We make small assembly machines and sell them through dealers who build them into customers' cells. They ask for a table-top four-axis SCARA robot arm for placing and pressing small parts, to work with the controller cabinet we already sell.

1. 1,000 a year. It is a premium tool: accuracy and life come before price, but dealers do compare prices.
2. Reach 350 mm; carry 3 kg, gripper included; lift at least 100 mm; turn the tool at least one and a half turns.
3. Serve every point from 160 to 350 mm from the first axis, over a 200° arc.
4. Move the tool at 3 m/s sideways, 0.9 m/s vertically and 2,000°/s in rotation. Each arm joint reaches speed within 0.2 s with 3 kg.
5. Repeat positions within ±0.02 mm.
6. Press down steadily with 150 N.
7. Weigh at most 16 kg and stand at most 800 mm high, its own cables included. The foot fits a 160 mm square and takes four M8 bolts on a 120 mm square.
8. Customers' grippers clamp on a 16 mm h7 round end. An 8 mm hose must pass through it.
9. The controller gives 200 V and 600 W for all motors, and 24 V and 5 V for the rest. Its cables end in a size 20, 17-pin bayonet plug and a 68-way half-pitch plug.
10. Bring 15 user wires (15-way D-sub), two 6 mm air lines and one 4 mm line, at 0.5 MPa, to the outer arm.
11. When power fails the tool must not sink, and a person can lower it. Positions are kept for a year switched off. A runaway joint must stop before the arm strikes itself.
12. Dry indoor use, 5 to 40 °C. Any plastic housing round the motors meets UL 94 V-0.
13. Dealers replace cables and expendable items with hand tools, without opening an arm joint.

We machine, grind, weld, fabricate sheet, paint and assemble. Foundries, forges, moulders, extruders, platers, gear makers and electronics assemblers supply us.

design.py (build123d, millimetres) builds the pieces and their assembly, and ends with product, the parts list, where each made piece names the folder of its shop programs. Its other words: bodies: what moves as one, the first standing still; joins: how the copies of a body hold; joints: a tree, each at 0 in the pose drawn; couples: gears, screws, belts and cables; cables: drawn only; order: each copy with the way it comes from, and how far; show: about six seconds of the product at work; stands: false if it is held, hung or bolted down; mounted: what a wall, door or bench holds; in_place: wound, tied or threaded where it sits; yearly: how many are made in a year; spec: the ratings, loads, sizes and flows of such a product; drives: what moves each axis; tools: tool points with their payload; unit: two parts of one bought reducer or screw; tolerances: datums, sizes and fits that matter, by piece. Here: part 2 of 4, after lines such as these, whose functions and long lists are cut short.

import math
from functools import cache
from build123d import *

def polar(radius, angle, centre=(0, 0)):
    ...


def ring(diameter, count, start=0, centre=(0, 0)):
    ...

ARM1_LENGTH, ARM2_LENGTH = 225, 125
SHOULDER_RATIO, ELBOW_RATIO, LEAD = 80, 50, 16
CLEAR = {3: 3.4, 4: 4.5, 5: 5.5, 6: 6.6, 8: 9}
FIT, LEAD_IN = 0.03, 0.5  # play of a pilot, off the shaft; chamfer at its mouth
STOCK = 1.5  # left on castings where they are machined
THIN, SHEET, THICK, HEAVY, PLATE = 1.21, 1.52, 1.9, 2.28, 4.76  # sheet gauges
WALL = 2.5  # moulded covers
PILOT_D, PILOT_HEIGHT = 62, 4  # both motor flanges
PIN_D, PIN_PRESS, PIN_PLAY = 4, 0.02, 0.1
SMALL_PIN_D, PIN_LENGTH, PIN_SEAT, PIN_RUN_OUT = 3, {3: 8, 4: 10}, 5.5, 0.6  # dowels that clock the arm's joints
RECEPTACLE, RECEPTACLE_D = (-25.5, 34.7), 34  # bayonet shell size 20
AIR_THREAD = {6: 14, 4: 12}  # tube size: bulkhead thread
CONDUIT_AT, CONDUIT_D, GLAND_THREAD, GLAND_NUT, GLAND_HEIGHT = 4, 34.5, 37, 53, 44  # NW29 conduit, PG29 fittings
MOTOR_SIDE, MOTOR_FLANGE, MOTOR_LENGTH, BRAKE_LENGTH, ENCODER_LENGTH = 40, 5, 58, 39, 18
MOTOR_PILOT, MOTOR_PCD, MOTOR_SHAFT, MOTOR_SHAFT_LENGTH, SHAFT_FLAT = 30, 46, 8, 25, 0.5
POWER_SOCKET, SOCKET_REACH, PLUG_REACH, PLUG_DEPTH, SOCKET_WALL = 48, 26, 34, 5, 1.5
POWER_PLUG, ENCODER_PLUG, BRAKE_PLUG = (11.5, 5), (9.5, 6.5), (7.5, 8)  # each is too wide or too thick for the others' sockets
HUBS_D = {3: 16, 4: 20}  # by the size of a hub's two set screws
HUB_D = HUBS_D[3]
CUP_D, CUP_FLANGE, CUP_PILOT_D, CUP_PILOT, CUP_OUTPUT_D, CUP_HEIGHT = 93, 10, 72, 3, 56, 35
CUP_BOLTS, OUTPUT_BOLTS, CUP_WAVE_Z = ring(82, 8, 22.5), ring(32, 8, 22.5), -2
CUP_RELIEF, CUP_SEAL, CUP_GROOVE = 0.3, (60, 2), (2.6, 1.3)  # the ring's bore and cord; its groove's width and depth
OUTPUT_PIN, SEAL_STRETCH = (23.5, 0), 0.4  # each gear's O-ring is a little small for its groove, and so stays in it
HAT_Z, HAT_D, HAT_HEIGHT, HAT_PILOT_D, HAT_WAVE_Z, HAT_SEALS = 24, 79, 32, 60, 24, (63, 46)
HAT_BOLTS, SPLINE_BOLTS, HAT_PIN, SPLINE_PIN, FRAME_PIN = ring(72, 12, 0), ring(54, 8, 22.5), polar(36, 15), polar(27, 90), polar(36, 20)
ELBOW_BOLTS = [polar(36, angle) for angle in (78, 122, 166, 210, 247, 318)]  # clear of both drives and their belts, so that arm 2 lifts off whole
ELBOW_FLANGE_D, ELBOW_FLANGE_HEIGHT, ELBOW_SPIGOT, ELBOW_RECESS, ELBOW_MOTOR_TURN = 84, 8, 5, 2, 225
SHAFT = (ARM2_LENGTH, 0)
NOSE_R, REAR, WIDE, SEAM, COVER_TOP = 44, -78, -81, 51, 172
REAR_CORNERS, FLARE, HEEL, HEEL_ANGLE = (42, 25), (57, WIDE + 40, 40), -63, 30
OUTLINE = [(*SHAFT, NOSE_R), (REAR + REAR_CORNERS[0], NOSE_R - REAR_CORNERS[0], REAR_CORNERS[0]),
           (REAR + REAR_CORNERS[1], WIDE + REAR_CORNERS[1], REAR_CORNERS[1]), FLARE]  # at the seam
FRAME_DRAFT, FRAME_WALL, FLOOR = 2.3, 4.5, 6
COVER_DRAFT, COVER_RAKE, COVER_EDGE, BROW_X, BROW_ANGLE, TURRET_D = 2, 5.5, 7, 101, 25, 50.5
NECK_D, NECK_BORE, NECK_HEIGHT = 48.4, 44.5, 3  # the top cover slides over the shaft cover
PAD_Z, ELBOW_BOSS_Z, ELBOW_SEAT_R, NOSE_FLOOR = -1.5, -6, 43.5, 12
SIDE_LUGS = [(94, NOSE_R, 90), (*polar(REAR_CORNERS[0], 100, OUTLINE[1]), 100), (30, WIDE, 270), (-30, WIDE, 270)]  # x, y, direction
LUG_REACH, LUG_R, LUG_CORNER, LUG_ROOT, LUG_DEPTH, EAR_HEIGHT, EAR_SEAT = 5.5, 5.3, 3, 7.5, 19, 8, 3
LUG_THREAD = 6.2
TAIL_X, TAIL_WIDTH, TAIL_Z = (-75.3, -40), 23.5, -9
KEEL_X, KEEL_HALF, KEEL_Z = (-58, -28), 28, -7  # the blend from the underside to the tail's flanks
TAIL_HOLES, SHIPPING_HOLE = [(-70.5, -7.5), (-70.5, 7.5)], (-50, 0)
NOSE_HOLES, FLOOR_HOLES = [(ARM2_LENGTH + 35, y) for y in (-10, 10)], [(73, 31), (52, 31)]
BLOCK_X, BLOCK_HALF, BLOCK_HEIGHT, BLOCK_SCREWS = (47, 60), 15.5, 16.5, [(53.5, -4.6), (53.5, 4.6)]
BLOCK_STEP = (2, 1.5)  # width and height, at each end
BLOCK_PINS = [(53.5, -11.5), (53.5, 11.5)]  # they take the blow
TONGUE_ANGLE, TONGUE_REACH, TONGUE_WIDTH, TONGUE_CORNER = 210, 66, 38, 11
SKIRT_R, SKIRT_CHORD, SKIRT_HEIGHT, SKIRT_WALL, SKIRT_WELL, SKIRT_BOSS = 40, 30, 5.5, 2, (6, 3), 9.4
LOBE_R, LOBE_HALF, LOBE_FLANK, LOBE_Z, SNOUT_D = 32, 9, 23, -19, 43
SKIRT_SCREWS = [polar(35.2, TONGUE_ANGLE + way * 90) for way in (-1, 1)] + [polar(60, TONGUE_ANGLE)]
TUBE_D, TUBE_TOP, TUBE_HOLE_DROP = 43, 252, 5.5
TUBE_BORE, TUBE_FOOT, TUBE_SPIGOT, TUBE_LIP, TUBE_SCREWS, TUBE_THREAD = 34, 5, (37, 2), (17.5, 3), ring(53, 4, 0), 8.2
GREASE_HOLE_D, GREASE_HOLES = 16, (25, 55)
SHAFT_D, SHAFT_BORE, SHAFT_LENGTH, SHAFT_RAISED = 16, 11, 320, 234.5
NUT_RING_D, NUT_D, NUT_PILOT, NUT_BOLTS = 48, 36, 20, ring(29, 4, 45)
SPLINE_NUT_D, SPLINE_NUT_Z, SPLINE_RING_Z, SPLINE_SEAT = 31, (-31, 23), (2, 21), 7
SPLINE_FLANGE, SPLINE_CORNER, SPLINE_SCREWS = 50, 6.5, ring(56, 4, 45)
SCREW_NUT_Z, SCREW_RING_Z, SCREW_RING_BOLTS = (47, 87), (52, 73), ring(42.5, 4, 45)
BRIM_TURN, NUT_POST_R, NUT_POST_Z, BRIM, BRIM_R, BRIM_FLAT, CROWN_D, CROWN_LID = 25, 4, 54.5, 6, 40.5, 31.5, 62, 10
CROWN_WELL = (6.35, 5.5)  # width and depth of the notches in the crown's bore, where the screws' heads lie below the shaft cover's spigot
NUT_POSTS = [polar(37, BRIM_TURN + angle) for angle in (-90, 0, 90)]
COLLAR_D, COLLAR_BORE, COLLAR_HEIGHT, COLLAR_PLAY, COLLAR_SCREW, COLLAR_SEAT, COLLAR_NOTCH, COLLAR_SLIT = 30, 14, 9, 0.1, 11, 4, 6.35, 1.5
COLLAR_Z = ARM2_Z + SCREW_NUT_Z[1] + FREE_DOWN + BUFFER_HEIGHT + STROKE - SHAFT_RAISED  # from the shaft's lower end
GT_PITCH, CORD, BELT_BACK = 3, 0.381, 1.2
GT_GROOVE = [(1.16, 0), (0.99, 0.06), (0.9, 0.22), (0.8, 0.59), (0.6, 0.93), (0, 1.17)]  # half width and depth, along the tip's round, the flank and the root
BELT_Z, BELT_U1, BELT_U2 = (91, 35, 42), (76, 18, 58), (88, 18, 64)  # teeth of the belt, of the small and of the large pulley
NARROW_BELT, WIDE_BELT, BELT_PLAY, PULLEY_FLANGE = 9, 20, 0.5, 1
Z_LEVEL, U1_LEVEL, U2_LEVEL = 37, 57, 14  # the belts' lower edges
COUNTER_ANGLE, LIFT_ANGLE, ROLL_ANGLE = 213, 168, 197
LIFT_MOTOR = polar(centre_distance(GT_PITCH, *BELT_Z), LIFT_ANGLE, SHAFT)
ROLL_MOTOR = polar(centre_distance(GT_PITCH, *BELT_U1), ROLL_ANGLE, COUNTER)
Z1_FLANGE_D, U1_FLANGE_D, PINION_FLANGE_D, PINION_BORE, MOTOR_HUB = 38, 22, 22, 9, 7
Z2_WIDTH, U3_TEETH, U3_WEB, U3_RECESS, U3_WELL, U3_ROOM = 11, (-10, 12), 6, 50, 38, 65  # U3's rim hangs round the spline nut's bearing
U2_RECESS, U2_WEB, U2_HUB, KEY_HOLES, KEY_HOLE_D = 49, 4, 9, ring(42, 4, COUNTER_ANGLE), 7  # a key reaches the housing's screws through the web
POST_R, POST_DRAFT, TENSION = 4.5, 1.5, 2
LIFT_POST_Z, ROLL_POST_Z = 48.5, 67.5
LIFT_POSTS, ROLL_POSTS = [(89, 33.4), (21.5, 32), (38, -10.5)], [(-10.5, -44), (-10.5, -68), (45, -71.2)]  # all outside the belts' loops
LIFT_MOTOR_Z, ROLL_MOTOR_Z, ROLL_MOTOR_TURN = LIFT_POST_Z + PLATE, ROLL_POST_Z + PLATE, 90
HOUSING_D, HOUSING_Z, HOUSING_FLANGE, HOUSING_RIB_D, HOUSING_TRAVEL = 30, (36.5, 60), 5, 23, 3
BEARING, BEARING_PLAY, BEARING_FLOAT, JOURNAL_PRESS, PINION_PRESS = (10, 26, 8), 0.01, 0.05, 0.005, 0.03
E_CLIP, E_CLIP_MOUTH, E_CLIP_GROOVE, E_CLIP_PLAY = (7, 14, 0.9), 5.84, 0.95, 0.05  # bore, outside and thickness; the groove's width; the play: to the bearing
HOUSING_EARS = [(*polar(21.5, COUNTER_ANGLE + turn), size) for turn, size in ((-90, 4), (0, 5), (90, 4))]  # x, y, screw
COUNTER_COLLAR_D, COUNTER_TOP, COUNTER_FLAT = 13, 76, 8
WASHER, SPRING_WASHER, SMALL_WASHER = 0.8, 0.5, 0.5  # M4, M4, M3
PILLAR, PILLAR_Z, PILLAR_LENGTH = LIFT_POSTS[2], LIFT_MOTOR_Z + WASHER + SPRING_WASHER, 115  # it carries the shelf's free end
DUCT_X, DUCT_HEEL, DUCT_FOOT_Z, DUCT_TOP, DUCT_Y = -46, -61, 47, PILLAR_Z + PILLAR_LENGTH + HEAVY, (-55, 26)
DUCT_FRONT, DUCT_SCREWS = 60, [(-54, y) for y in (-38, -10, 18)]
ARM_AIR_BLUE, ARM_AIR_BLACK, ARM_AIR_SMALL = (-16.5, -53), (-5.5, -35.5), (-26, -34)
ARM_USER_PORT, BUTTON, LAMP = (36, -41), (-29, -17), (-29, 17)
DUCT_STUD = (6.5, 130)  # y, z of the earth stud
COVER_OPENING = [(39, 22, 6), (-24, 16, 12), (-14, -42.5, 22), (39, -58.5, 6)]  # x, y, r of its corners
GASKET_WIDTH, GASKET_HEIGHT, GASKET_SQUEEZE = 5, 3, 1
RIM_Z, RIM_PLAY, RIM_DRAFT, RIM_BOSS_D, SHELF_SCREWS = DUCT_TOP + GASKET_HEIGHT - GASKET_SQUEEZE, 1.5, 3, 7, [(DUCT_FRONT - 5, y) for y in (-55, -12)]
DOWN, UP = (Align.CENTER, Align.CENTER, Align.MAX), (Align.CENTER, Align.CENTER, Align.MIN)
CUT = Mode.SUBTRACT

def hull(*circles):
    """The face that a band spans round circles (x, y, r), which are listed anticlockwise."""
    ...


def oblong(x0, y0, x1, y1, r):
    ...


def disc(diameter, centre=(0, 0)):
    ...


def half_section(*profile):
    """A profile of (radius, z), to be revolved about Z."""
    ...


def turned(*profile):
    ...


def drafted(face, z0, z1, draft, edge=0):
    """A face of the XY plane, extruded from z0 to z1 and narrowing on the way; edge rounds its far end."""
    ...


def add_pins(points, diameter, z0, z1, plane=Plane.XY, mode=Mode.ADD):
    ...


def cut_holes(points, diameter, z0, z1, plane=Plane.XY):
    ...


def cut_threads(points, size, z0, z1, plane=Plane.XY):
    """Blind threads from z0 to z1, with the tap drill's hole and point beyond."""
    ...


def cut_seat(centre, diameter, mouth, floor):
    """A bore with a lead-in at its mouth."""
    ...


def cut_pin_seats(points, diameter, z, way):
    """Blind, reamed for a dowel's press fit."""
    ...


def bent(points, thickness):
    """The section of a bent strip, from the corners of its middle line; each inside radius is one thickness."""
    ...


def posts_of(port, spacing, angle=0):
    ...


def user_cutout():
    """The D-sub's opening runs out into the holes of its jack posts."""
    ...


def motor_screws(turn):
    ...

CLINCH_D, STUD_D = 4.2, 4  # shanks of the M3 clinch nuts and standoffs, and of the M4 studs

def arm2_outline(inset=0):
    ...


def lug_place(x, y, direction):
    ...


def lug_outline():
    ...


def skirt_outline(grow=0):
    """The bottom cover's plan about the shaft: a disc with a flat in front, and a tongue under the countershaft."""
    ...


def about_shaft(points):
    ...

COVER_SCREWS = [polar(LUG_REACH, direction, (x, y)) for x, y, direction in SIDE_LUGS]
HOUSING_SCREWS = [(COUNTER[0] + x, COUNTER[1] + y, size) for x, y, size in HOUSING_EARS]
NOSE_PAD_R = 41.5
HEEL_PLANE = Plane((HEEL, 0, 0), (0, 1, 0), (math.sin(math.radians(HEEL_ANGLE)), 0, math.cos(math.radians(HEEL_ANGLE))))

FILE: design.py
@cache
def frame_skin():
    with BuildPart() as lug:
        add(drafted(lug_outline(), SEAM, SEAM - LUG_DEPTH, FRAME_DRAFT))
        with BuildSketch(Plane.XZ):
            Polygon((-3, SEAM - LUG_DEPTH), (13, SEAM - LUG_DEPTH), (13, SEAM - 4), align=None)
        extrude(amount=10, both=True, mode=CUT)
    with BuildPart() as skin:
        add(drafted(arm2_outline(), SEAM, 0, FRAME_DRAFT, edge=2))
        split(bisect_by=HEEL_PLANE)
        add([lug_place(*place) * lug.part for place in SIDE_LUGS])
        add(drafted(disc(ELBOW_FLANGE_D - 0.2), 3, ELBOW_BOSS_Z - STOCK, 2))
        add(drafted(disc(2 * NOSE_PAD_R, SHAFT), 3, PAD_Z - STOCK, 2))
        half = TONGUE_WIDTH / 2 + 2
        add(drafted(Pos(*SHAFT) * Rot(0, 0, TONGUE_ANGLE) * oblong(0, -half, TONGUE_REACH + 2, half, TONGUE_CORNER + 2), 0, PAD_Z - STOCK, 5))
        add(drafted(oblong(36, -BLOCK_HALF - 2, BLOCK_X[1] + 2, BLOCK_HALF + 2, 3), 0, PAD_Z - STOCK, 5))
        add(drafted(oblong(TAIL_X[0], -TAIL_WIDTH / 2, TAIL_X[1], TAIL_WIDTH / 2, 3), 9, TAIL_Z - STOCK, 2))
        for z, x, half in ((0, HEEL, KEEL_HALF), (KEEL_Z, KEEL_X[0], TAIL_WIDTH / 2 - 1)):
            with BuildSketch(Plane.XY.offset(z)):
                Polygon((x, -half), (KEEL_X[1], -half), (KEEL_X[1], half), (x, half), align=None)
        loft()
    return skin.part


def frame_posts():
    """Each post: x, y, radius at its top, height of its machined top, screw."""
    return [*[(*p, POST_R, LIFT_POST_Z, 4) for p in LIFT_POSTS], *[(*p, POST_R, ROLL_POST_Z, 4) for p in ROLL_POSTS], *[(*p, NUT_POST_R, NUT_POST_Z, 4) for p in about_shaft(NUT_POSTS)],
            *[(*p, POST_R + 1, DUCT_FOOT_Z, 5) for p in DUCT_SCREWS], *[(x, y, POST_R + 0.5, HOUSING_Z[0], size) for x, y, size in HOUSING_SCREWS]]


POST_RIBS = [*[(p, 4, 90, LIFT_POST_Z - 2) for p in LIFT_POSTS[:2]], *[(p, 4, 270, SEAM) for p in ROLL_POSTS[1:]],
             *[(p, 5.5, angle, SEAM) for p, angle in zip(about_shaft(NUT_POSTS), (BRIM_TURN - 90, BRIM_TURN, 90))],
             *[(p, 4, 180, DUCT_FOOT_Z - 2) for p in DUCT_SCREWS]]  # post, half width there, direction to the wall, height


@cache
def frame_room():
    with BuildPart() as room:
        add(drafted(arm2_outline(FRAME_WALL), SEAM, FLOOR, FRAME_DRAFT, edge=2))
        split(bisect_by=HEEL_PLANE.offset(FLOOR))
        add(drafted(hull((*SHAFT, 37), (ARM2_LENGTH + 28, 0, 60)), FLOOR, NOSE_FLOOR, 10), mode=CUT)
        for point, half, direction, top in POST_RIBS:
            add(drafted(hull((*point, half), (*polar(24, direction, point), 7)), FLOOR, top, POST_DRAFT), mode=CUT)
        add(drafted(disc(PILOT_D - 2 * STOCK), FLOOR, ELBOW_BOSS_Z - STOCK, 2))
        add(drafted(disc(NUT_RING_D - 2 * STOCK, SHAFT), NOSE_FLOOR, PAD_Z - STOCK, 2))
    return room.part


def cast_posts():
    return [drafted(disc(2 * (r + (top - FLOOR) * math.tan(math.radians(POST_DRAFT))), (x, y)), FLOOR, top + STOCK, POST_DRAFT) for x, y, r, top, _ in frame_posts()]


def post_thread(size):
    return 4 * size - 6


def make_arm2_frame():
    with BuildPart() as frame:
        add(frame_skin())
        add(frame_room(), mode=CUT)
        add(cast_posts())
        # from above: tops of the posts, their threads, spot faces round the elbow
        for x, y, r, top, size in frame_posts():
            cut_holes([(x, y)], 2 * r + 0.2, top, top + STOCK)
            cut_threads([(x, y)], size, top, top - post_thread(size))
        cut_threads(COVER_SCREWS, 4, SEAM, SEAM - LUG_THREAD)
        cut_holes(ELBOW_BOLTS, 8, SEAM, FLOOR - 0.5)
        cut_holes([SHAFT], U3_ROOM, NUT_POST_Z, NOSE_FLOOR)
        # from below: tail, elbow seat, nose pad, seat of the spline nut
        with Locations((sum(TAIL_X) / 2, 0, TAIL_Z)):
            Box(TAIL_X[1] - TAIL_X[0], TAIL_WIDTH, STOCK, align=DOWN, mode=CUT)
        with Locations((0, 0, ELBOW_BOSS_Z)):
            Cylinder(ELBOW_SEAT_R, STOCK + 4, align=DOWN, mode=CUT)
        with BuildSketch(Plane.XY.offset(PAD_Z)):
            with Locations((100, 0)):
                Rectangle(140, 140)
            Circle(ELBOW_SEAT_R, mode=CUT)
        extrude(amount=-STOCK, mode=CUT)
        cut_seat((0, 0), PILOT_D, ELBOW_BOSS_Z, FLOOR)
        cut_holes(ELBOW_BOLTS, CLEAR[4], ELBOW_BOSS_Z, FLOOR)
        with BuildSketch(Plane.XY.offset(SPLINE_SEAT)):
            with Locations(SHAFT):
                RectangleRounded(SPLINE_FLANGE + 1, SPLINE_FLANGE + 1, SPLINE_CORNER + 0.5)
        extrude(amount=PAD_Z - SPLINE_SEAT, mode=CUT)
        cut_seat(SHAFT, NUT_RING_D, SPLINE_SEAT, NOSE_FLOOR)
        cut_holes(about_shaft(SPLINE_SCREWS), 4, SPLINE_SEAT, NOSE_FLOOR)
        cut_threads(about_shaft(SKIRT_SCREWS[:2]) + NOSE_HOLES, 3, PAD_Z, PAD_Z + 8)
        cut_holes(about_shaft(SKIRT_SCREWS[2:]), 3, PAD_Z, FLOOR)
        cut_holes(BLOCK_SCREWS + FLOOR_HOLES, 4, PAD_Z, FLOOR + 0.5)
        cut_holes([FRAME_PIN], PIN_D + PIN_PLAY, ELBOW_BOSS_Z, FLOOR)
        cut_holes(BLOCK_PINS, PIN_D + PIN_PLAY, PAD_Z, FLOOR + 1.5)
        cut_threads(TAIL_HOLES, 3, TAIL_Z, TAIL_Z + 8)
        cut_threads([SHIPPING_HOLE], 4, TAIL_Z, TAIL_Z + 8)
    return frame.part


def stop_block_outline():
    return oblong(BLOCK_X[0], -BLOCK_HALF, BLOCK_X[1], BLOCK_HALF, 1)


def make_stop_block():
    with BuildPart() as block:
        extrude(stop_block_outline(), BLOCK_HEIGHT, dir=(0, 0, 1))
        with Locations([(sum(BLOCK_X) / 2, side * BLOCK_HALF) for side in (-1, 1)]):
            Box(BLOCK_X[1] - BLOCK_X[0], 2 * BLOCK_STEP[0], BLOCK_STEP[1], align=UP, mode=CUT)
        cut_holes(BLOCK_SCREWS, CLEAR[4], 0, BLOCK_HEIGHT)
        cut_holes(BLOCK_SCREWS, 8, 0, 4.5)
        cut_pin_seats(BLOCK_PINS, PIN_D, BLOCK_HEIGHT, -1)
    return block.part


def cover_body(inset):
    """The top cover's flanks, raked back, top and sloping brow, all moved in by inset."""
    top, far = COVER_TOP - inset, 2 * REAR
    plan = hull(*[(x, y, r - inset) for x, y, r in (OUTLINE[0], (far, NOSE_R - 20, 20), (far, WIDE + 20, 20), FLARE)])
    with BuildPart() as body:
        add(drafted(plan, SEAM, top, COVER_DRAFT))
        split(bisect_by=Plane((REAR, 0, SEAM), (0, 1, 0), (math.cos(math.radians(COVER_RAKE)), 0, -math.sin(math.radians(COVER_RAKE)))).offset(inset))
        for end, radius in zip((-1, 0), REAR_CORNERS):
            fillet(body.edges().filter_by(lambda e: e.center().X < REAR + 15 and abs(e.center().Z - (SEAM + top) / 2) < 1).sort_by(Axis.Y)[end], radius - inset)
        split(bisect_by=Plane((BROW_X, 0, COVER_TOP), (0, 1, 0), (-math.sin(math.radians(BROW_ANGLE)), 0, -math.cos(math.radians(BROW_ANGLE)))).offset(inset))
        fillet(body.edges().filter_by(Axis.Y).filter_by(lambda e: abs(e.center().X - BROW_X) < 2 and e.center().Z > top - 1), 40 - inset)
        fillet(body.edges().filter_by(lambda e: e.bounding_box().min.Z > SEAM + 1 and not (abs((e @ 0 - e @ 1).X) < 0.01 and e.center().X > 0)), COVER_EDGE - inset)
        add(drafted(disc(TURRET_D + 1 - 2 * inset, SHAFT), COVER_TOP - 32, top, 1))
    return body.part


def cover_opening(grow=0):
    return hull(*[(x, y, r + grow) for x, y, r in COVER_OPENING])


def shelf_corners():
    """The gasket's outer edge, drawn forward to take the cover's screws."""
    return [(DUCT_FRONT - r - GASKET_WIDTH if x > 0 else x, y, r + GASKET_WIDTH) for x, y, r in COVER_OPENING]


def cover_rim(grow):
    """The room for the shelf and its bend under the top cover's rim, so much larger all round."""
    shelf, bend = shelf_corners(), [(DUCT_X + 4, DUCT_Y[1] - 3, 4), (DUCT_X + 4, DUCT_Y[0] + 3, 4)]
    plan = hull(*[(x, y, r + RIM_PLAY + grow) for x, y, r in (*shelf[:2], *bend, *shelf[2:])])
    return drafted(plan, COVER_TOP - COVER_EDGE, RIM_Z + grow, RIM_DRAFT, edge=1 + grow)


@cache
def top_cover_skin():
    with BuildPart() as skin:
        add([cover_body(0), cover_rim(WALL)])
        add(drafted(disc(NECK_D, SHAFT), COVER_TOP, COVER_TOP + NECK_HEIGHT, 1))
        add([lug_place(*place) * drafted(lug_outline(), SEAM, SEAM + EAR_HEIGHT, COVER_DRAFT) for place in SIDE_LUGS])
    return skin.part


@cache
def top_cover_room():
    with BuildPart() as room:
        add([cover_body(WALL), cover_rim(0)])
        add([drafted(disc(RIM_BOSS_D, point), RIM_Z, DUCT_TOP, RIM_DRAFT) for point in SHELF_SCREWS], mode=CUT)
        add_pins(SHELF_SCREWS, CLEAR[3], DUCT_TOP, RIM_Z + WALL)
        add(drafted(cover_opening(), RIM_Z, RIM_Z + WALL, RIM_DRAFT))
        add(drafted(disc(NECK_BORE, SHAFT), COVER_TOP - WALL, COVER_TOP + NECK_HEIGHT, 1))
        add_pins(COVER_SCREWS, CLEAR[4], SEAM, SEAM + EAR_SEAT)
    return room.part


def top_cover_wells():
    return [drafted(disc(7.5, point), SEAM + EAR_HEIGHT, SEAM + EAR_SEAT, 1) for point in COVER_SCREWS]


def make_top_cover():
    with BuildPart() as cover:
        add(top_cover_skin())
        add(top_cover_room(), mode=CUT)
        add(top_cover_wells(), mode=CUT)
    return cover.part


def lobes(inset=0):
    """The three lobes at the snout's root."""
    r, root = SKIRT_WALL + 0.8, 8
    tip, half = LOBE_R - r - 0.5, LOBE_HALF - 0.6 * r
    wide = half + (tip - root) * math.tan(math.radians(LOBE_FLANK))
    return [Rot(0, 0, angle) * hull(*[(x, y, r - inset) for x, y in ((tip, half), (root, wide), (root, -wide), (tip, -half))]) for angle in (60, 180, 300)]


@cache
def bottom_cover_skin():
    with BuildPart() as skin:
        add(drafted(skirt_outline(), 0, -SKIRT_HEIGHT, 2))
        add([drafted(lobe, -SKIRT_HEIGHT, LOBE_Z - PAD_Z, 1.5) for lobe in lobes()])
        add(drafted(disc(SNOUT_D + 1), -SKIRT_HEIGHT, SPLINE_NUT_Z[0] - PAD_Z, 1.5))
    return skin.part


@cache
def bottom_cover_room():
    floor = SKIRT_WALL - SKIRT_HEIGHT
    with BuildPart() as room:
        add(drafted(skirt_outline(-SKIRT_WALL), 0, floor, 2))
        add([drafted(disc(SKIRT_BOSS, point), floor, 0, 2) for point in SKIRT_SCREWS], mode=CUT)
        add([drafted(lobe, floor, LOBE_Z - PAD_Z + SKIRT_WALL, 1.5) for lobe in lobes(SKIRT_WALL)])
        add(drafted(disc(SNOUT_D + 1 - 2 * SKIRT_WALL), floor, SPLINE_NUT_Z[0] - PAD_Z, 1.5))
        add_pins(SKIRT_SCREWS, CLEAR[3], 0, SKIRT_WELL[1] - SKIRT_HEIGHT)
    return room.part


def bottom_cover_wells():
    return [drafted(disc(SKIRT_WELL[0] + 0.1, point), -SKIRT_HEIGHT, SKIRT_WELL[1] - SKIRT_HEIGHT, 1) for point in SKIRT_SCREWS]


def make_bottom_cover():
    with BuildPart() as cover:
        add(bottom_cover_skin())
        add(bottom_cover_room(), mode=CUT)
        add(bottom_cover_wells(), mode=CUT)
    return cover.part


CROWN_DEPTH, TUBE_Z = SCREW_RING_Z[1] - NUT_POST_Z, SCREW_RING_Z[1] + CROWN_LID
TUBE_HEIGHT = TUBE_TOP - TUBE_Z


def shaft_cover_profile():
    foot, r, bore, lip, spigot, end, c = CROWN_D / 2, TUBE_D / 2, TUBE_BORE / 2, TUBE_LIP[0] / 2, (TUBE_SPIGOT[0] - FIT) / 2, -TUBE_SPIGOT[1], LEAD_IN
    outside = [(spigot - c, end), (spigot, end + c), (spigot, 0), (foot - c, 0), (foot, c), (foot, TUBE_FOOT - c), (foot - c, TUBE_FOOT), (r, TUBE_FOOT), (r, TUBE_HEIGHT - c), (r - c, TUBE_HEIGHT)]
    inside = [(bore, end), (bore, TUBE_HEIGHT - TUBE_LIP[1]), (lip, TUBE_HEIGHT - TUBE_LIP[1]), (lip, TUBE_HEIGHT)]
    return outside, inside


def make_shaft_cover():
    outside, inside = shaft_cover_profile()
    with BuildPart() as tube:
        revolve(half_section(*outside, *inside[::-1]), Axis.Z)
        cut_holes(TUBE_SCREWS, CLEAR[4], 0, TUBE_FOOT)
        cut_holes([(0, TUBE_HEIGHT - TUBE_HOLE_DROP)], 3, -TUBE_D / 2, 0, Plane.XZ)
        cut_holes([(0, z) for z in GREASE_HOLES], GREASE_HOLE_D, -TUBE_D / 2, 0, Plane.XZ)
    return tube.part


def spline_plate_profile():
    crown, top, bore, pilot, c = CROWN_D / 2, CROWN_DEPTH + CROWN_LID, NUT_RING_D / 2, TUBE_SPIGOT[0] / 2, LEAD_IN
    outside = [(BRIM_R - c, 0), (BRIM_R, c), (BRIM_R, BRIM - c), (BRIM_R - c, BRIM), (crown, BRIM), (crown, top - c), (crown - c, top)]
    inside = [(bore + c, 0), (bore, c), (bore, CROWN_DEPTH), (pilot, CROWN_DEPTH), (pilot, top - 0.3), (pilot + 0.3, top)]
    return outside, inside


def make_spline_plate():
    """It has no dowel: running the shaft up and down centres it over the spline nut, and then its screws are tightened."""
    outside, inside = spline_plate_profile()
    top = CROWN_DEPTH + CROWN_LID
    with BuildPart() as plate:
        revolve(half_section(*outside, *inside[::-1]), Axis.Z)
        with Locations(Rot(0, 0, BRIM_TURN) * Pos(-BRIM_FLAT, 0)):
            Box(20, 80, BRIM, align=(Align.MAX, Align.CENTER, Align.MIN), mode=CUT)
        cut_holes(NUT_POSTS, CLEAR[4], 0, BRIM)
        cut_holes(SCREW_RING_BOLTS, CLEAR[3], CROWN_DEPTH, top)
        with BuildSketch(Plane.XY.offset(top)):
            for x, y in SCREW_RING_BOLTS:
                SlotCenterPoint((x / 2, y / 2), (x, y), CROWN_WELL[0])
        extrude(amount=-CROWN_WELL[1], mode=CUT)
        cut_threads(TUBE_SCREWS, 4, top, top - TUBE_THREAD)
    return plate.part


def motor_plate_outline(motor, posts, pull, corners):
    """About the motor's axis, with slots along the belt; corners are the rounds of its outline."""
    with BuildSketch() as outline:
        add(hull(*[(x - motor[0], y - motor[1], r) for x, y, r in corners]))
        Circle(MOTOR_PILOT / 2 + 0.15, mode=CUT)
        with Locations([(x - motor[0], y - motor[1]) for x, y in posts]):
            SlotCenterToCenter(2 * TENSION, CLEAR[4], rotation=pull, mode=CUT)
    return outline.sketch


def lift_plate_outline():
    (a, b, c), (x, y) = LIFT_POSTS, LIFT_MOTOR
    corners = [(a[0] + 2, a[1] - 0.4, 5.6), (b[0] - 2, b[1] + 0.4, 5.6), (c[0] - 1, c[1], 7), (x + 17, y - 17, 5)]
    return motor_plate_outline(LIFT_MOTOR, LIFT_POSTS, LIFT_ANGLE, corners)


def roll_plate_outline():
    (a, b, c), (x, y) = ROLL_POSTS, ROLL_MOTOR
    corners = [(c[0] + 2, c[1] + 0.6, 6), (x + 16.5, y + 16.5, 5), (x - 16.5, y + 16.5, 5), (*a, 7.5), (*b, 7.5)]
    return motor_plate_outline(ROLL_MOTOR, ROLL_POSTS, ROLL_ANGLE, corners)


LIFT_MOTOR_SCREWS, ROLL_MOTOR_SCREWS = motor_screws(-45), motor_screws(ROLL_MOTOR_TURN - 45)


def make_lift_plate():
    with BuildPart() as plate:
        extrude(lift_plate_outline(), PLATE)
        cut_holes(LIFT_MOTOR_SCREWS, 4, 0, PLATE)
    return plate.part


def make_roll_plate():
    with BuildPart() as plate:
        extrude(roll_plate_outline(), PLATE)
        cut_holes(ROLL_MOTOR_SCREWS, 4, 0, PLATE)
    return plate.part


DUCT_LINE = [(DUCT_HEEL, DUCT_FOOT_Z + HEAVY / 2), (DUCT_X + HEAVY / 2, DUCT_FOOT_Z + HEAVY / 2), (DUCT_X + HEAVY / 2, DUCT_TOP - HEAVY / 2), (DUCT_X + 9, DUCT_TOP - HEAVY / 2)]


def duct_shelf():
    with BuildSketch() as shelf:
        add(hull(*shelf_corners()))
        Circle(GLAND_THREAD / 2 + 0.25, mode=CUT)
        with Locations(ARM_AIR_BLUE, ARM_AIR_BLACK):
            Circle(AIR_THREAD[6] / 2 + 0.25, mode=CUT)
        with Locations(ARM_AIR_SMALL):
            Circle(AIR_THREAD[4] / 2 + 0.25, mode=CUT)
        with Locations(BUTTON, LAMP):
            Circle(4.2, mode=CUT)
        with Locations(PILLAR):
            Circle(CLEAR[4] / 2, mode=CUT)
        with Locations(ARM_USER_PORT):
            add(user_cutout(), rotation=90, mode=CUT)
    return shelf.sketch


def make_duct_plate():
    with BuildPart() as plate:
        extrude(Plane.XZ.offset(-DUCT_Y[0]) * bent(DUCT_LINE, HEAVY), DUCT_Y[1] - DUCT_Y[0], dir=(0, 1, 0))
        extrude(Pos(0, 0, DUCT_TOP) * duct_shelf(), HEAVY, dir=(0, 0, -1))
        cut_holes(DUCT_SCREWS, CLEAR[5], DUCT_FOOT_Z, DUCT_FOOT_Z + HEAVY)
        cut_holes([DUCT_STUD], STUD_D, DUCT_X, DUCT_X + HEAVY, Plane.YZ)
        cut_holes(SHELF_SCREWS, 3, DUCT_TOP, DUCT_TOP - HEAVY)
    return plate.part


HOUSING_HEIGHT, SEAT_D, SEAT_DEPTH = HOUSING_Z[1] - HOUSING_Z[0], BEARING[1] + BEARING_PLAY, BEARING[2] + BEARING_FLOAT


def housing_outline():
    return hull(*[(x, y, 7) for x, y, _ in HOUSING_EARS], (0, 0, HOUSING_D / 2 + 0.5))


def make_countershaft_housing():
    with BuildPart() as housing:
        Cylinder(HOUSING_D / 2, HOUSING_HEIGHT, align=UP)
        extrude(housing_outline(), HOUSING_FLANGE, dir=(0, 0, 1))
        # a bearing lies at each end, with a rib between them
        cut_seat((0, 0), SEAT_D, 0, SEAT_DEPTH)
        cut_seat((0, 0), SEAT_D, HOUSING_HEIGHT, HOUSING_HEIGHT - SEAT_DEPTH)
        Hole(HOUSING_RIB_D / 2)
        with BuildSketch():
            for x, y, size in HOUSING_EARS:
                with Locations((x, y)):
                    SlotCenterToCenter(HOUSING_TRAVEL, CLEAR[size], rotation=COUNTER_ANGLE)
        extrude(amount=HOUSING_FLANGE, mode=CUT)
    return housing.part


def pulley_radius(teeth):
    return GT_PITCH * teeth / (2 * math.pi) - CORD


def groove_points(teeth, k):
    """Across the k-th 3GT groove, from land to land."""
    across = [*[(-half, depth) for half, depth in GT_GROOVE], *GT_GROOVE[-2::-1]]
    return [polar(r := pulley_radius(teeth) - depth, k * 360 / teeth + math.degrees(half / r)) for half, depth in across]

def cut_grooves(teeth, z0, z1):
    points = groove_points(teeth, 0)
    with BuildSketch() as gap:
        with BuildLine():
            for k in range(0, len(points) - 1, 2):
                ThreePointArc(*points[k:k + 3])
            Polyline(points[-1], (points[-1][0] + 0.5, points[-1][1]), (points[0][0] + 0.5, points[0][1]), points[0])
        make_face()
    with BuildSketch(Plane.XY.offset(z0)) as gaps:
        with PolarLocations(0, teeth):
            add(gap.sketch)
    extrude(gaps.sketch, z1 - z0, mode=CUT)


def radial_plane(angle, z):
    """On an axis at height z, looking outward at that angle."""
    return Plane((0, 0, z), (0, 0, 1), (*polar(1, angle), 0))


def cut_set_screws(z, size=3):
    for angle in (0, 90):
        cut_holes([(0, 0)], size, 0, HUBS_D[size] / 2, radial_plane(angle, z))


def bore_profile(z0, z1, diameter=MOTOR_SHAFT):
    return [(diameter / 2 + 0.3, z0), (diameter / 2, z0 + 0.3), (diameter / 2, z1 - 0.3), (diameter / 2 + 0.3, z1)]


def rim_profile(teeth, z0, z1):
    return [(pulley_radius(teeth), z0), (pulley_radius(teeth), z1)]


# The three large pulleys are turned from 3GT pulley stock, which is sold with its grooves form-hobbed.
# They have no flanges: each belt hangs on its flanged small pulley, and slides onto the large one from the side.
def pulley_z2_profile():
    bore = NUT_PILOT / 2
    return rim_profile(BELT_Z[2], 0, Z2_WIDTH), [(bore + 0.3, 0), (bore, 0.3), (bore, Z2_WIDTH)]


def make_pulley_z2():
    outside, inside = pulley_z2_profile()
    with BuildPart() as pulley:
        revolve(half_section(*outside, *inside[::-1]), Axis.Z)
        cut_holes(NUT_BOLTS, CLEAR[3], 0, Z2_WIDTH)
        cut_grooves(BELT_Z[2], 0, Z2_WIDTH)
    return pulley.part


def pulley_u3_profile():
    (low, high), bore, recess, well = U3_TEETH, NUT_PILOT / 2, U3_RECESS / 2, U3_WELL / 2
    return rim_profile(BELT_U2[2], low, high), [(recess + LEAD_IN, low), (recess, low + LEAD_IN), (recess, 0), (bore + 0.3, 0), (bore, 0.3), (bore, U3_WEB), (well, U3_WEB), (well, high)]


def make_pulley_u3():
    outside, inside = pulley_u3_profile()
    with BuildPart() as pulley:
        revolve(half_section(*outside, *inside[::-1]), Axis.Z)
        cut_holes(NUT_BOLTS, CLEAR[3], 0, U3_WEB)
        cut_grooves(BELT_U2[2], *U3_TEETH)
    return pulley.part


NARROW_TEETH, WIDE_TEETH = NARROW_BELT + 2 * BELT_PLAY, WIDE_BELT + 2 * BELT_PLAY
U2_SET_SCREW = NARROW_TEETH + 5.2


def large_pulley_profile():
    hub, top, web = HUBS_D[4] / 2, NARROW_TEETH + U2_HUB, NARROW_TEETH - U2_WEB
    outside = [*rim_profile(BELT_U1[2], 0, NARROW_TEETH), (hub, NARROW_TEETH), (hub, top - 0.3), (hub - 0.3, top)]
    return outside, [(U2_RECESS / 2, 0), (U2_RECESS / 2, web), *bore_profile(web, top)]


def make_large_pulley_u2():
    outside, inside = large_pulley_profile()
    with BuildPart() as pulley:
        revolve(half_section(*outside, *inside[::-1]), Axis.Z)
        cut_holes(KEY_HOLES, KEY_HOLE_D, 0, NARROW_TEETH)
        cut_set_screws(U2_SET_SCREW, 4)
        cut_grooves(BELT_U1[2], 0, NARROW_TEETH)
    return pulley.part


PINION_Z = U2_LEVEL - BELT_PLAY
COUNTER_END, JOURNAL_Z = PINION_Z - PULLEY_FLANGE, (PINION_Z + WIDE_TEETH + PULLEY_FLANGE, U1_LEVEL - BELT_PLAY + NARROW_TEETH - U2_WEB)
COUNTER_COLLAR_Z = HOUSING_Z[0] + BEARING[2], HOUSING_Z[1] - BEARING[2]
PINION_SEAT_D, JOURNAL_D, STUB_D = PINION_BORE + PINION_PRESS, BEARING[0] + JOURNAL_PRESS, MOTOR_SHAFT - 0.01
E_CLIP_Z = HOUSING_Z[1] + E_CLIP_PLAY


def countershaft_profile():
    """From the lower end: seat of the small pulley, journal, collar, journal, stub for the large pulley; z is arm 2's."""
    seat, journal, collar, stub, (low, high), c = PINION_SEAT_D / 2, JOURNAL_D / 2, COUNTER_COLLAR_D / 2, STUB_D / 2, JOURNAL_Z, 0.2
    return [(seat - LEAD_IN, COUNTER_END), (seat, COUNTER_END + LEAD_IN), (seat, low), (journal - c, low), (journal, low + c), (journal, COUNTER_COLLAR_Z[0]), (collar, COUNTER_COLLAR_Z[0]),
            (collar, COUNTER_COLLAR_Z[1]), (journal, COUNTER_COLLAR_Z[1]), (journal, high - c), (journal - c, high), (stub, high), (stub, COUNTER_TOP - LEAD_IN), (stub - LEAD_IN, COUNTER_TOP)]


def make_countershaft():
    with BuildPart() as shaft:
        revolve(half_section((0, COUNTER_END), *countershaft_profile(), (0, COUNTER_TOP)), Axis.Z)
        add(tube(E_CLIP[0], COUNTER_COLLAR_D, E_CLIP_Z, E_CLIP_Z + E_CLIP_GROOVE), mode=CUT)
        with Locations((MOTOR_SHAFT / 2 - SHAFT_FLAT, 0, COUNTER_TOP)):
            Box(2, MOTOR_SHAFT, COUNTER_FLAT, align=(Align.MIN, Align.CENTER, Align.MAX), mode=CUT)
    return shaft.part


def collar_outline():
    with BuildSketch() as half:
        Circle(COLLAR_D / 2)
        Circle(COLLAR_BORE / 2, mode=CUT)
        with Locations((0, COLLAR_SLIT / 2)):
            Rectangle(COLLAR_D, COLLAR_D, align=(Align.CENTER, Align.MIN), mode=Mode.INTERSECT)
    return half.face()


COLLAR_PLANE = Plane((COLLAR_SCREW, 0, COLLAR_HEIGHT / 2), (-1, 0, 0), (0, 1, 0))


def make_stop_collar():
    """One half: its own screw passes through one end, and the other half's screw goes into the other."""
    with BuildPart() as collar:
        extrude(collar_outline(), COLLAR_HEIGHT, dir=(0, 0, 1))
        cut_holes([(2 * COLLAR_SCREW, 0)], 3, 0, COLLAR_D / 2, COLLAR_PLANE)
        cut_holes([(0, 0)], CLEAR[3], 0, COLLAR_SEAT, COLLAR_PLANE)
        with BuildSketch(COLLAR_PLANE.offset(COLLAR_SEAT)):
            SlotCenterPoint((-4, 0), (0, 0), COLLAR_NOTCH)
        extrude(amount=COLLAR_D / 2, mode=CUT)
    return collar.part


# ---------------------------------------------------------------- Bought parts

HEADS = {3: (5.5, 2.5), 4: (7, 3), 5: (8.5, 4), 6: (10, 5), 8: (13, 6)}  # ISO 4762: head, key
PAN_HEADS = {3: (5.6, 2.4), 4: (8, 3.1)}  # ISO 7045: head, height
WASHERS = {3: (3.2, 7, SMALL_WASHER), 4: (4.3, 9, WASHER), 5: (5.3, 10, 1)}  # ISO 7089
SET_SCREW_LENGTH = {3: 4, 4: 6}  # ISO 4026


def shank(size, length):
    return [(0, -length), (size * 0.38, -length), (size / 2, size * 0.12 - length), (size / 2, 0)]


def hexagon(flats, z0, z1):
    with BuildPart() as prism:
        with BuildSketch(Plane.XY.offset(z0)):
            RegularPolygon(flats / 2, 6, major_radius=False)
        extrude(amount=z1 - z0)
    return prism.part


def tube(bore, outside, z0, z1):
    return turned((bore / 2, z0), (outside / 2, z0), (outside / 2, z1), (bore / 2, z1))


@cache
def cap_screw(size, length):
    head, key = HEADS[size]
    with BuildPart() as screw:
        revolve(half_section(*shank(size, length), (head / 2, 0), (head / 2, size * 0.9), (head * 0.45, size), (0, size)), Axis.Z)
        add(hexagon(key, size * 0.45, size), mode=CUT)
    return screw.part


@cache
def pan_screw(size, length):
    head, height = PAN_HEADS[size]
    with BuildPart() as screw:
        revolve(half_section(*shank(size, length), (head / 2, 0), (head / 2, height * 0.45), (head * 0.42, height * 0.8), (head * 0.29, height), (0, height)), Axis.Z)
        with Locations((0, 0, height)):
            for turn in (0, 90):
                Box(size, size * 0.22, height * 0.6, rotation=(0, 0, turn), align=DOWN, mode=CUT)
    return screw.part


@cache
def set_screw(size):
    with BuildPart() as screw:
        revolve(half_section(*shank(size, SET_SCREW_LENGTH[size]), (0, 0)), Axis.Z)
        add(hexagon(size / 2, -size / 2, 0), mode=CUT)
    return screw.part


@cache
def washer(size):
    return tube(*WASHERS[size][:2], 0, WASHERS[size][2])


@cache
def make_spring_washer():
    return tube(*WASHERS[4][:2], 0, SPRING_WASHER)


@cache
def make_weld_nut():
    with BuildPart() as nut:
        Box(7, 7, 3.5, align=UP)
        Hole(2)
    return nut.part


def make_clinch_nut():
    return turned((1.5, -0.9), (CLINCH_D / 2, -0.9), (CLINCH_D / 2, 0), (3.15, 0), (3.15, 1.5), (1.5, 1.5))


def make_earth_stud():
    return turned((0, 0), (STUD_D / 2, 0), (STUD_D / 2, 7.52), (1.52, 8), (0, 8))


def make_pillar():
    with BuildPart() as pillar:
        add([hexagon(7, 0, PILLAR_LENGTH), turned(*shank(4, 12), (0, 0))])
        cut_holes([(0, 0)], 4, PILLAR_LENGTH, PILLAR_LENGTH - 10)
    return pillar.part


def flanged_pulley(teeth, width, flange_d, bore, hub=0):
    """A stock 3GT pulley: teeth from z = 0 to width, a flange on each side, and any hub on top."""
    r, rim, end = pulley_radius(teeth), flange_d / 2, width + PULLEY_FLANGE
    boss = [(HUB_D / 2, end), (HUB_D / 2, end + hub)] if hub else []
    with BuildPart() as pulley:
        revolve(half_section((rim, -PULLEY_FLANGE), (rim, -0.4), (r + 0.6, 0), (r, 0), (r, width), (r + 0.6, width), (rim, width + 0.4), (rim, end), *boss,
                             *bore_profile(-PULLEY_FLANGE, end + hub, bore)[::-1]), Axis.Z)
        cut_grooves(teeth, 0, width)
        if hub:
            cut_set_screws(MOTOR_SET_SCREW)
    return pulley.part


MOTOR_SET_SCREW, INNER_RING_D = NARROW_TEETH + PULLEY_FLANGE + MOTOR_HUB / 2, 15.1


def make_bearing_outer_ring():
    """With its two shields, which lie below the faces."""
    r, width, lip, land = BEARING[1] / 2, BEARING[2], INNER_RING_D / 2 + 0.05, 11.2
    return turned((lip, 0.3), (land, 0.3), (land, 0), (r, 0), (r, width), (land, width), (land, width - 0.3), (lip, width - 0.3))


def make_e_clip():
    with BuildPart() as clip:
        add(tube(*E_CLIP[:2], 0, E_CLIP[2]))
        Box(E_CLIP[1], E_CLIP_MOUTH, E_CLIP[2], align=(Align.MIN, Align.CENTER, Align.MIN), mode=CUT)
    return clip.part


def o_ring(bore, cord):
    with BuildPart() as seal:
        Torus((bore + cord) / 2, cord / 2)
    return seal.part


@cache
def dowel(d, length):
    r, c = d / 2, d / 10
    return turned((0, 0), (r - c, 0), (r, c), (r, length - c), (r - c, length), (0, length))


@cache
def hex_nut(thread, flats, height):
    with BuildPart() as nut:
        add(hexagon(flats, 0, height))
        Hole(thread / 2)
    return nut.part


def plug_section(size, x0, x1, grip=0):
    """The keyed outline that a plug and its socket share."""
    side, half, key = size[0] / 2 + grip, size[1] / 2, 1.5
    with BuildPart() as section:
        with BuildSketch(Plane.YZ.offset(x0)):
            Polygon((-side, -half), (side, -half), (side, half - key), (size[0] / 2 - key, half), (key - size[0] / 2, half), (-side, half - key), align=None)
        extrude(amount=x1 - x0)
    return section.part


def socket(size, length=9):
    """Its mouth lies at the origin and looks along +x."""
    with BuildPart() as block:
        Box(length, size[0] + 2 * SOCKET_WALL, size[1] + 2 * SOCKET_WALL, align=(Align.MAX, Align.CENTER, Align.CENTER))
        add(plug_section(size, -PLUG_DEPTH, 0), mode=CUT)
    return block.part


@cache
def plug(size, grip_length=PLUG_REACH - SOCKET_REACH):
    return plug_section(size, -PLUG_DEPTH, grip_length, 0.03)


@cache
def make_motor_housing():
    with BuildPart() as housing:
        with BuildSketch():
            Rectangle(MOTOR_SIDE, MOTOR_SIDE)
            Rectangle(MOTOR_SIDE - 2, MOTOR_SIDE - 2, rotation=45, mode=Mode.INTERSECT)
        extrude(amount=-MOTOR_LENGTH)
        with BuildSketch():
            RectangleRounded(MOTOR_SIDE, MOTOR_SIDE, 1.5)
            with Locations(motor_screws(45)):
                Circle(2.15, mode=CUT)
        extrude(amount=-MOTOR_FLANGE)
        Cylinder((MOTOR_PILOT - FIT) / 2, 2.5, align=UP)
        add(Pos(SOCKET_REACH, 0, -POWER_SOCKET) * socket(POWER_PLUG))
        revolve(half_section((0, 3), (4.5, 3), (4.5, 0), (9.5, 0), (9.5, -8), (17.5, -8), (17.5, 8 - MOTOR_LENGTH), (9.5, 8 - MOTOR_LENGTH), (9.5, -MOTOR_LENGTH), (0, -MOTOR_LENGTH)), Axis.Z, mode=CUT)
    return housing.part


@cache
def make_motor_stator():
    with BuildPart() as stator:
        add(tube(21, 35, 8 - MOTOR_LENGTH, -8))
        with PolarLocations(12, 9):
            Box(4, 1.5, 2 * MOTOR_LENGTH, mode=CUT)
    return stator.part


@cache
def make_motor_bearings():
    return tube(MOTOR_SHAFT + 0.04, 19, -6, 0)


@cache
def motor_rotor(brake):
    r, end, back = MOTOR_SHAFT / 2, MOTOR_SHAFT_LENGTH, -MOTOR_LENGTH - brake * BRAKE_LENGTH
    lining = [(r, -MOTOR_LENGTH - 3), (14, -MOTOR_LENGTH - 3), (14, -MOTOR_LENGTH - 5), (r, -MOTOR_LENGTH - 5)] if brake else []
    with BuildPart() as rotor:
        revolve(half_section((0, end), (r - LEAD_IN, end), (r, end - LEAD_IN), (r, -6.04), (5.5, -6.04), (5.5, -12), (10, -12), (10, 12 - MOTOR_LENGTH), (5.5, 12 - MOTOR_LENGTH),
                   (5.5, 6.04 - MOTOR_LENGTH), (r, 6.04 - MOTOR_LENGTH), *lining, (r, back - 6), (13, back - 6), (13, back - 7), (0, back - 7)), Axis.Z)
        with Locations((r - SHAFT_FLAT, 0, 4)):
            Box(2, MOTOR_SHAFT, end, align=(Align.MIN, Align.CENTER, Align.MIN), mode=CUT)
    return rotor.part


@cache
def make_encoder():
    with BuildPart() as encoder:
        revolve(half_section((0, -ENCODER_LENGTH), (17.5, -ENCODER_LENGTH), (18.5, 1 - ENCODER_LENGTH), (18.5, 0), (15.5, 0), (15.5, -9), (0, -9)), Axis.Z)
        add(Pos(SOCKET_REACH, 0, -ENCODER_LENGTH / 2) * socket(ENCODER_PLUG))
    return encoder.part


def make_brake():
    with BuildPart() as brake:
        revolve(half_section((5, 0), (19.5, 0), (19.5, -BRAKE_LENGTH), (5, -BRAKE_LENGTH), (5, -5.1), (15, -5.1), (15, -2.9), (5, -2.9)), Axis.Z)
        add(Pos(SOCKET_REACH, 0, -BRAKE_LENGTH / 2) * socket(BRAKE_PLUG))
    return brake.part


def vee(r, z, depth):
    """The crossed rollers' groove in a ring of radius r, upward; a negative depth points to the axis."""
    return [(r, z - abs(depth)), (r + depth, z), (r, z + abs(depth))]


def wave_generator(radius, hub):
    """The oval cam with its thin ball bearing, from z = 0 to 7; the hub stands above (1) or below (-1)."""
    with BuildPart() as cam:
        with BuildSketch():
            Ellipse(radius, radius - 0.5)
        extrude(amount=WAVE_WIDTH)
        for z in (0, WAVE_WIDTH - 1):
            add(tube(2 * radius - 12, 2 * radius - 4, z, z + 1), mode=CUT)
        with Locations((0, 0, WAVE_WIDTH / 2 + hub * WAVE_WIDTH)):
            Cylinder(HUB_D / 2, WAVE_WIDTH)
        Hole(MOTOR_SHAFT / 2)
        cut_set_screws(WAVE_WIDTH / 2 + hub * WAVE_WIDTH)
    return cam.part


WAVE_WIDTH, CUP_BEARING_Z, HAT_FLANGE, HAT_BEARING_TOP = 7, 21, 3, 20


def make_shoulder_circular_spline():
    pilot, groove, (width, depth) = (CUP_PILOT_D - FIT) / 2, (CUP_SEAL[0] + SEAL_STRETCH) / 2, CUP_GROOVE
    with BuildPart() as spline:
        revolve(half_section((25.6, -CUP_PILOT), (groove, -CUP_PILOT), (groove, depth - CUP_PILOT), (groove + width, depth - CUP_PILOT), (groove + width, -CUP_PILOT), (pilot - LEAD_IN, -CUP_PILOT),
                   (pilot, LEAD_IN - CUP_PILOT), (pilot, 0), (CUP_D / 2, 0), (CUP_D / 2, CUP_FLANGE), (pilot, CUP_FLANGE), (pilot, CUP_BEARING_Z), (29, CUP_BEARING_Z), (29, 6), (25.6, 6)), Axis.Z)
        cut_holes(CUP_BOLTS, CLEAR[5], 0, CUP_FLANGE)
    return spline.part


def make_shoulder_bearing():
    r = CUP_OUTPUT_D / 2 + 0.03
    return turned((CUP_PILOT_D / 2, CUP_HEIGHT - 3), (CUP_PILOT_D / 2, CUP_BEARING_Z), (r, CUP_BEARING_Z), *vee(r, 27, -3), (r, CUP_HEIGHT - 3))


def make_shoulder_flexspline():
    r = (CUP_OUTPUT_D - FIT) / 2
    with BuildPart() as cup:
        revolve(half_section((0, 21), (25, 21), (25, CUP_WAVE_Z), (25.5, CUP_WAVE_Z), (25.5, 22), (r, 22), *vee(r, 27, -3), (r, CUP_HEIGHT - LEAD_IN), (r - LEAD_IN, CUP_HEIGHT), (0, CUP_HEIGHT)), Axis.Z)
        cut_holes(OUTPUT_BOLTS, 6, CUP_HEIGHT, CUP_HEIGHT - 11)
        cut_holes([OUTPUT_PIN], PIN_D + PIN_PLAY, CUP_HEIGHT, CUP_HEIGHT - 5.2)
    return cup.part


def make_elbow_flexspline():
    r, groove = (HAT_D - FIT) / 2, (HAT_SEALS[0] + SEAL_STRETCH) / 2 + 0.7
    with BuildPart() as hat:
        revolve(half_section((21.2, 2), (28, 2), (28, 0), (groove - 0.7, 0), (groove - 0.7, 0.8), (groove + 0.7, 0.8), (groove + 0.7, 0), (r - LEAD_IN, 0), (r, LEAD_IN), (r, HAT_FLANGE),
                   (28, HAT_FLANGE), (28, 2.5), (21.7, 2.5), (21.7, HAT_HEIGHT - 1), (21.2, HAT_HEIGHT - 1)), Axis.Z)
        cut_holes(HAT_BOLTS, CLEAR[3], 0, HAT_FLANGE)
        cut_holes([HAT_PIN], SMALL_PIN_D + PIN_PLAY, 0, HAT_FLANGE)
    return hat.part


def make_elbow_bearing():
    r, outside = HAT_PILOT_D / 2 + 0.03, (HAT_D - FIT) / 2
    with BuildPart() as bearing:
        revolve(half_section((outside, HAT_BEARING_TOP), (outside, HAT_FLANGE), (r, HAT_FLANGE), *vee(r, 12, -3), (r, HAT_BEARING_TOP)), Axis.Z)
        cut_holes(HAT_BOLTS, 3, HAT_FLANGE, HAT_FLANGE + 7)
    return bearing.part


def make_elbow_circular_spline():
    r, top, groove = (HAT_PILOT_D - FIT) / 2, HAT_HEIGHT, (HAT_SEALS[1] + SEAL_STRETCH) / 2 + 0.7
    with BuildPart() as spline:
        revolve(half_section((23.5, 4), (r, 4), *vee(r, 12, -3), (r, top - LEAD_IN), (r - LEAD_IN, top), (groove + 0.7, top), (groove + 0.7, top - 0.8), (groove - 0.7, top - 0.8),
                   (groove - 0.7, top), (21.8, top), (21.8, HAT_WAVE_Z - 1), (23.5, HAT_WAVE_Z - 1)), Axis.Z)
        cut_holes(SPLINE_BOLTS, 3, top, top - 7)
        cut_holes([SPLINE_PIN], SMALL_PIN_D + PIN_PLAY, top, top - 4)
    return spline.part


SPLINE_TRACKS, BALL_TRACK, HELIX_START, CONE_SEAT = (30, 150, 270), 1.2, 106, 15
HELIX_HALF_TURNS = math.ceil((SHAFT_LENGTH + 2 * BALL_TRACK - HELIX_START) / (LEAD / 2))  # the ball track runs out through the top end


def make_shaft():
    r = SHAFT_D / 2
    with BuildPart() as track:
        with BuildLine() as turn:
            Helix(LEAD, LEAD / 2, r + 0.3)
        with BuildSketch(Plane.XZ):
            with Locations((r + 0.3, 0)):
                Circle(BALL_TRACK)
        sweep(path=turn.line, is_frenet=True)
    with BuildPart() as shaft:
        revolve(half_section((SHAFT_BORE / 2, 0), (r - LEAD_IN, 0), (r, LEAD_IN), (r, SHAFT_LENGTH - LEAD_IN), (r - LEAD_IN, SHAFT_LENGTH), (SHAFT_BORE / 2, SHAFT_LENGTH)), Axis.Z)
        add([Pos(0, 0, HELIX_START + k * LEAD / 2) * Rot(0, 0, 180 * k) * track.part for k in range(HELIX_HALF_TURNS)], mode=CUT)
        cut_holes([polar(r + 0.7, angle) for angle in SPLINE_TRACKS], 2 * BALL_TRACK, 0, SHAFT_LENGTH)
        add(tube(COLLAR_BORE, SHAFT_D + 1, COLLAR_Z - COLLAR_PLAY / 2, COLLAR_Z + COLLAR_HEIGHT + COLLAR_PLAY / 2), mode=CUT)
        # tool end: a 1 mm flat, and a 3 mm seat of 90 degrees for a set screw
        with Locations((1 - r, 0, 5)):
            Box(2, SHAFT_D, 10, align=(Align.MAX, Align.CENTER, Align.MIN), mode=CUT)
        add(radial_plane(90, CONE_SEAT).location * turned((0, r - 1.5), (2, r + 0.5), (0, r + 0.5)), mode=CUT)
    return shaft.part


def ball_rows(r, z0, z1, depth):
    return [*vee(r, z0 + 5, depth), *vee(r, z1 - 5, depth)]


def make_spline_nut():
    (end, top), r, bore, pilot = SPLINE_NUT_Z, NUT_D / 2, SHAFT_D / 2 + 0.03, (NUT_PILOT - FIT) / 2
    with BuildPart() as nut:
        revolve(half_section((bore, end + 2), (12, end + 2), (12, end), (SPLINE_NUT_D / 2 - LEAD_IN, end), (SPLINE_NUT_D / 2, end + LEAD_IN), (SPLINE_NUT_D / 2, 1), (r, 1),
                   *ball_rows(r, *SPLINE_RING_Z, -1.5), (r, top), (pilot, top), (pilot, top + 2), (bore, top + 2)), Axis.Z)
        add_pins([polar(SHAFT_D / 2 + 0.7, angle) for angle in SPLINE_TRACKS], 2 * BALL_TRACK - 0.06, end + 4, top - 2)
        cut_holes(NUT_BOLTS, 3, top, top - 8)
    return nut.part


def nut_bearing(z0, z1):
    r, outside = NUT_D / 2 + 0.04, (NUT_RING_D - FIT) / 2
    return turned((outside - 0.3, z1), (outside, z1 - 0.3), (outside, z0), (r, z0), *ball_rows(r, z0, z1, -1.5), (r, z1))


def make_spline_nut_bearing():
    with BuildPart() as bearing:
        with BuildSketch(Plane.XY.offset(SPLINE_SEAT)):
            RectangleRounded(SPLINE_FLANGE, SPLINE_FLANGE, SPLINE_CORNER)
            Circle(NUT_D / 2 + 2, mode=CUT)
            with Locations(SPLINE_SCREWS):
                Circle(CLEAR[4] / 2, mode=CUT)
        extrude(amount=SPLINE_RING_Z[0] - SPLINE_SEAT)
        add(nut_bearing(*SPLINE_RING_Z))
    return bearing.part


def make_screw_nut():
    (low, top), r, bore, pilot = SCREW_NUT_Z, NUT_D / 2, SHAFT_D / 2 + 0.03, (NUT_PILOT - FIT) / 2
    with BuildPart() as nut:
        revolve(half_section((bore, low - 2), (pilot, low - 2), (pilot, low), (r, low), *ball_rows(r, *SCREW_RING_Z, -1.5), (r, SCREW_RING_Z[1] + 1), (16, SCREW_RING_Z[1] + 1), (16, top), (bore, top)), Axis.Z)
        cut_holes(NUT_BOLTS, 3, low, low + 8)
    return nut.part


def make_screw_nut_bearing():
    with BuildPart() as bearing:
        add(nut_bearing(*SCREW_RING_Z))
        cut_holes(SCREW_RING_BOLTS, 3, SCREW_RING_Z[1], SCREW_RING_Z[1] - 8)
    return bearing.part


def belt(size, small, large, width):
    """The belt's back, lying on the tips of both pulleys; its teeth are left off"""
    _, few, many = size
    spans = [hull((*small, pulley_radius(few) + grow), (*large, pulley_radius(many) + grow)) for grow in (BELT_BACK, 0)]
    with BuildPart() as band:
        extrude(spans[0], width, dir=(0, 0, 1))
        extrude(spans[1], width, dir=(0, 0, 1), mode=CUT)
    return band.part


RECEPTACLE_FLANGE, RECEPTACLE_HEIGHT, RECEPTACLE_BACK = 3, 20.5, -14


def make_receptacle():
    r = RECEPTACLE_D / 2
    with BuildPart() as shell:
        with BuildSketch():
            RectangleRounded(38, 38, 4)
            with Locations(ring(29.4 * math.sqrt(2), 4, 45)):
                Circle(1.5, mode=CUT)
        extrude(amount=-RECEPTACLE_FLANGE)
        revolve(half_section((0, RECEPTACLE_BACK), (16, RECEPTACLE_BACK), (16, 0), (r, 0), (r, RECEPTACLE_HEIGHT - 1), (r - 0.7, RECEPTACLE_HEIGHT), (0, RECEPTACLE_HEIGHT)), Axis.Z)
        Hole(14.5)
        add(tube(29, 30.5, -8, -4), mode=CUT)
        # three bayonet ramps, the key and two keyways
        ramp = Solid.revolve(Face(Wire.make_polygon([(r - 1.2, 0, -1.5), (r + 2, 0, -1.5), (r + 2, 0, 1.5), (r - 1.2, 0, 1.5)])), 95, Axis.Z)
        for angle in (0, 120, 240):
            add(Pos(0, 0, 14) * Rot(0, 0, angle) * Rot(16, 0, 0) * ramp, mode=CUT)
        with Locations((0, 14.5, 6)):
            Box(2.2, 2.4, RECEPTACLE_HEIGHT - 7, align=UP)
        with Locations((0, 0, 6)), PolarLocations(14.5, 2, 170, 70):
            Box(1.2, 1.6, RECEPTACLE_HEIGHT, align=UP, mode=CUT)
    return shell.part


def make_receptacle_insert():
    with BuildPart() as insert:
        add_pins([(0, 0)], 29, RECEPTACLE_BACK, 6)
        add(tube(28, 30.5, -8, -4))
        add_pins([(0, 0), *ring(10, 6, 30), *ring(20, 10)], 1.6, 6, 15)
    return insert.part


def d_outline(size, inset=0):
    half, r = size[0] / 2 - size[1] / 2, size[1] * 0.28
    rise = size[1] / 2 - r
    return hull((half + rise, rise, r - inset), (-half - rise, rise, r - inset), (-half - rise + 0.7, -rise, r - inset), (half + rise - 0.7, -rise, r - inset))


D_FLANGE, D_FRONT, D_BACK, JACK_STUD = 0.9, 6.9, -9, 6.5


def d_shell(shell, flange, posts, rear=None):
    with BuildPart() as metal:
        with BuildSketch():
            RectangleRounded(*flange, 1)
            with Locations(posts_of((0, 0), posts)):
                Circle(1.6, mode=CUT)
        extrude(amount=D_FLANGE)
        extrude(d_outline(shell), D_FRONT, dir=(0, 0, 1))
        if rear:
            extrude(d_outline(rear), rear[2], dir=(0, 0, -1))
        extrude(Pos(0, 0, D_BACK) * d_outline(shell, 0.5), D_FRONT - D_BACK, dir=(0, 0, 1), mode=CUT)
    return metal.part


def d_insert(shell, pitch, rows):
    with BuildPart() as insert:
        extrude(Pos(0, 0, D_BACK) * d_outline(shell, 0.5), D_FRONT - D_BACK, dir=(0, 0, 1))
        with BuildSketch(Plane.XY.offset(D_FRONT)):
            for side, count in zip((1, -1), rows):
                with Locations((0, side * shell[1] * 0.18)), GridLocations(pitch, 0, count, 1):
                    Circle(pitch * 0.22)
        extrude(amount=-3, mode=CUT)
    return insert.part


@cache
def make_jack_post():
    with BuildPart() as post:
        add([hexagon(4.75, 0, 5), turned(*shank(3, JACK_STUD), (0, 0))])
        cut_holes([(0, 0)], 2.8, 5, 1)
    return post.part


AIR_FRONT, AIR_BACK, AIR_NUT = 19, -18, 4


@cache
def air_union(size):
    """A push-in bulkhead union; z = 0 bears on the back of the panel."""
    thread = AIR_THREAD[size]
    ridges = [point for z in range(7, 13) for point in ((thread / 2, z), (thread / 2 - 0.5, z + 0.5))]
    with BuildPart() as union:
        revolve(half_section((0, AIR_BACK), (thread / 2 - 0.5, AIR_BACK), (thread / 2 - 0.5, 0), (thread / 2, 0), *ridges, (thread / 2 - 0.5, AIR_FRONT), (0, AIR_FRONT)), Axis.Z)
        add(hexagon(thread + 3, -5, 0))
        Hole(size / 2 + 0.1)
        add(release_ring(size).moved(Pos(0, 0, AIR_FRONT)), mode=CUT)
    return union.part


@cache
def release_ring(size):
    r, bore = AIR_THREAD[size] / 2, size / 2 + 0.1
    return turned((bore, -5), (r - 1.4, -5), (r - 1.4, -4), (r - 2, -4), (r - 2, 1), (r, 1), (r, 2.3), (r - 0.6, 3), (bore + 0.5, 3), (bore, 2.5))
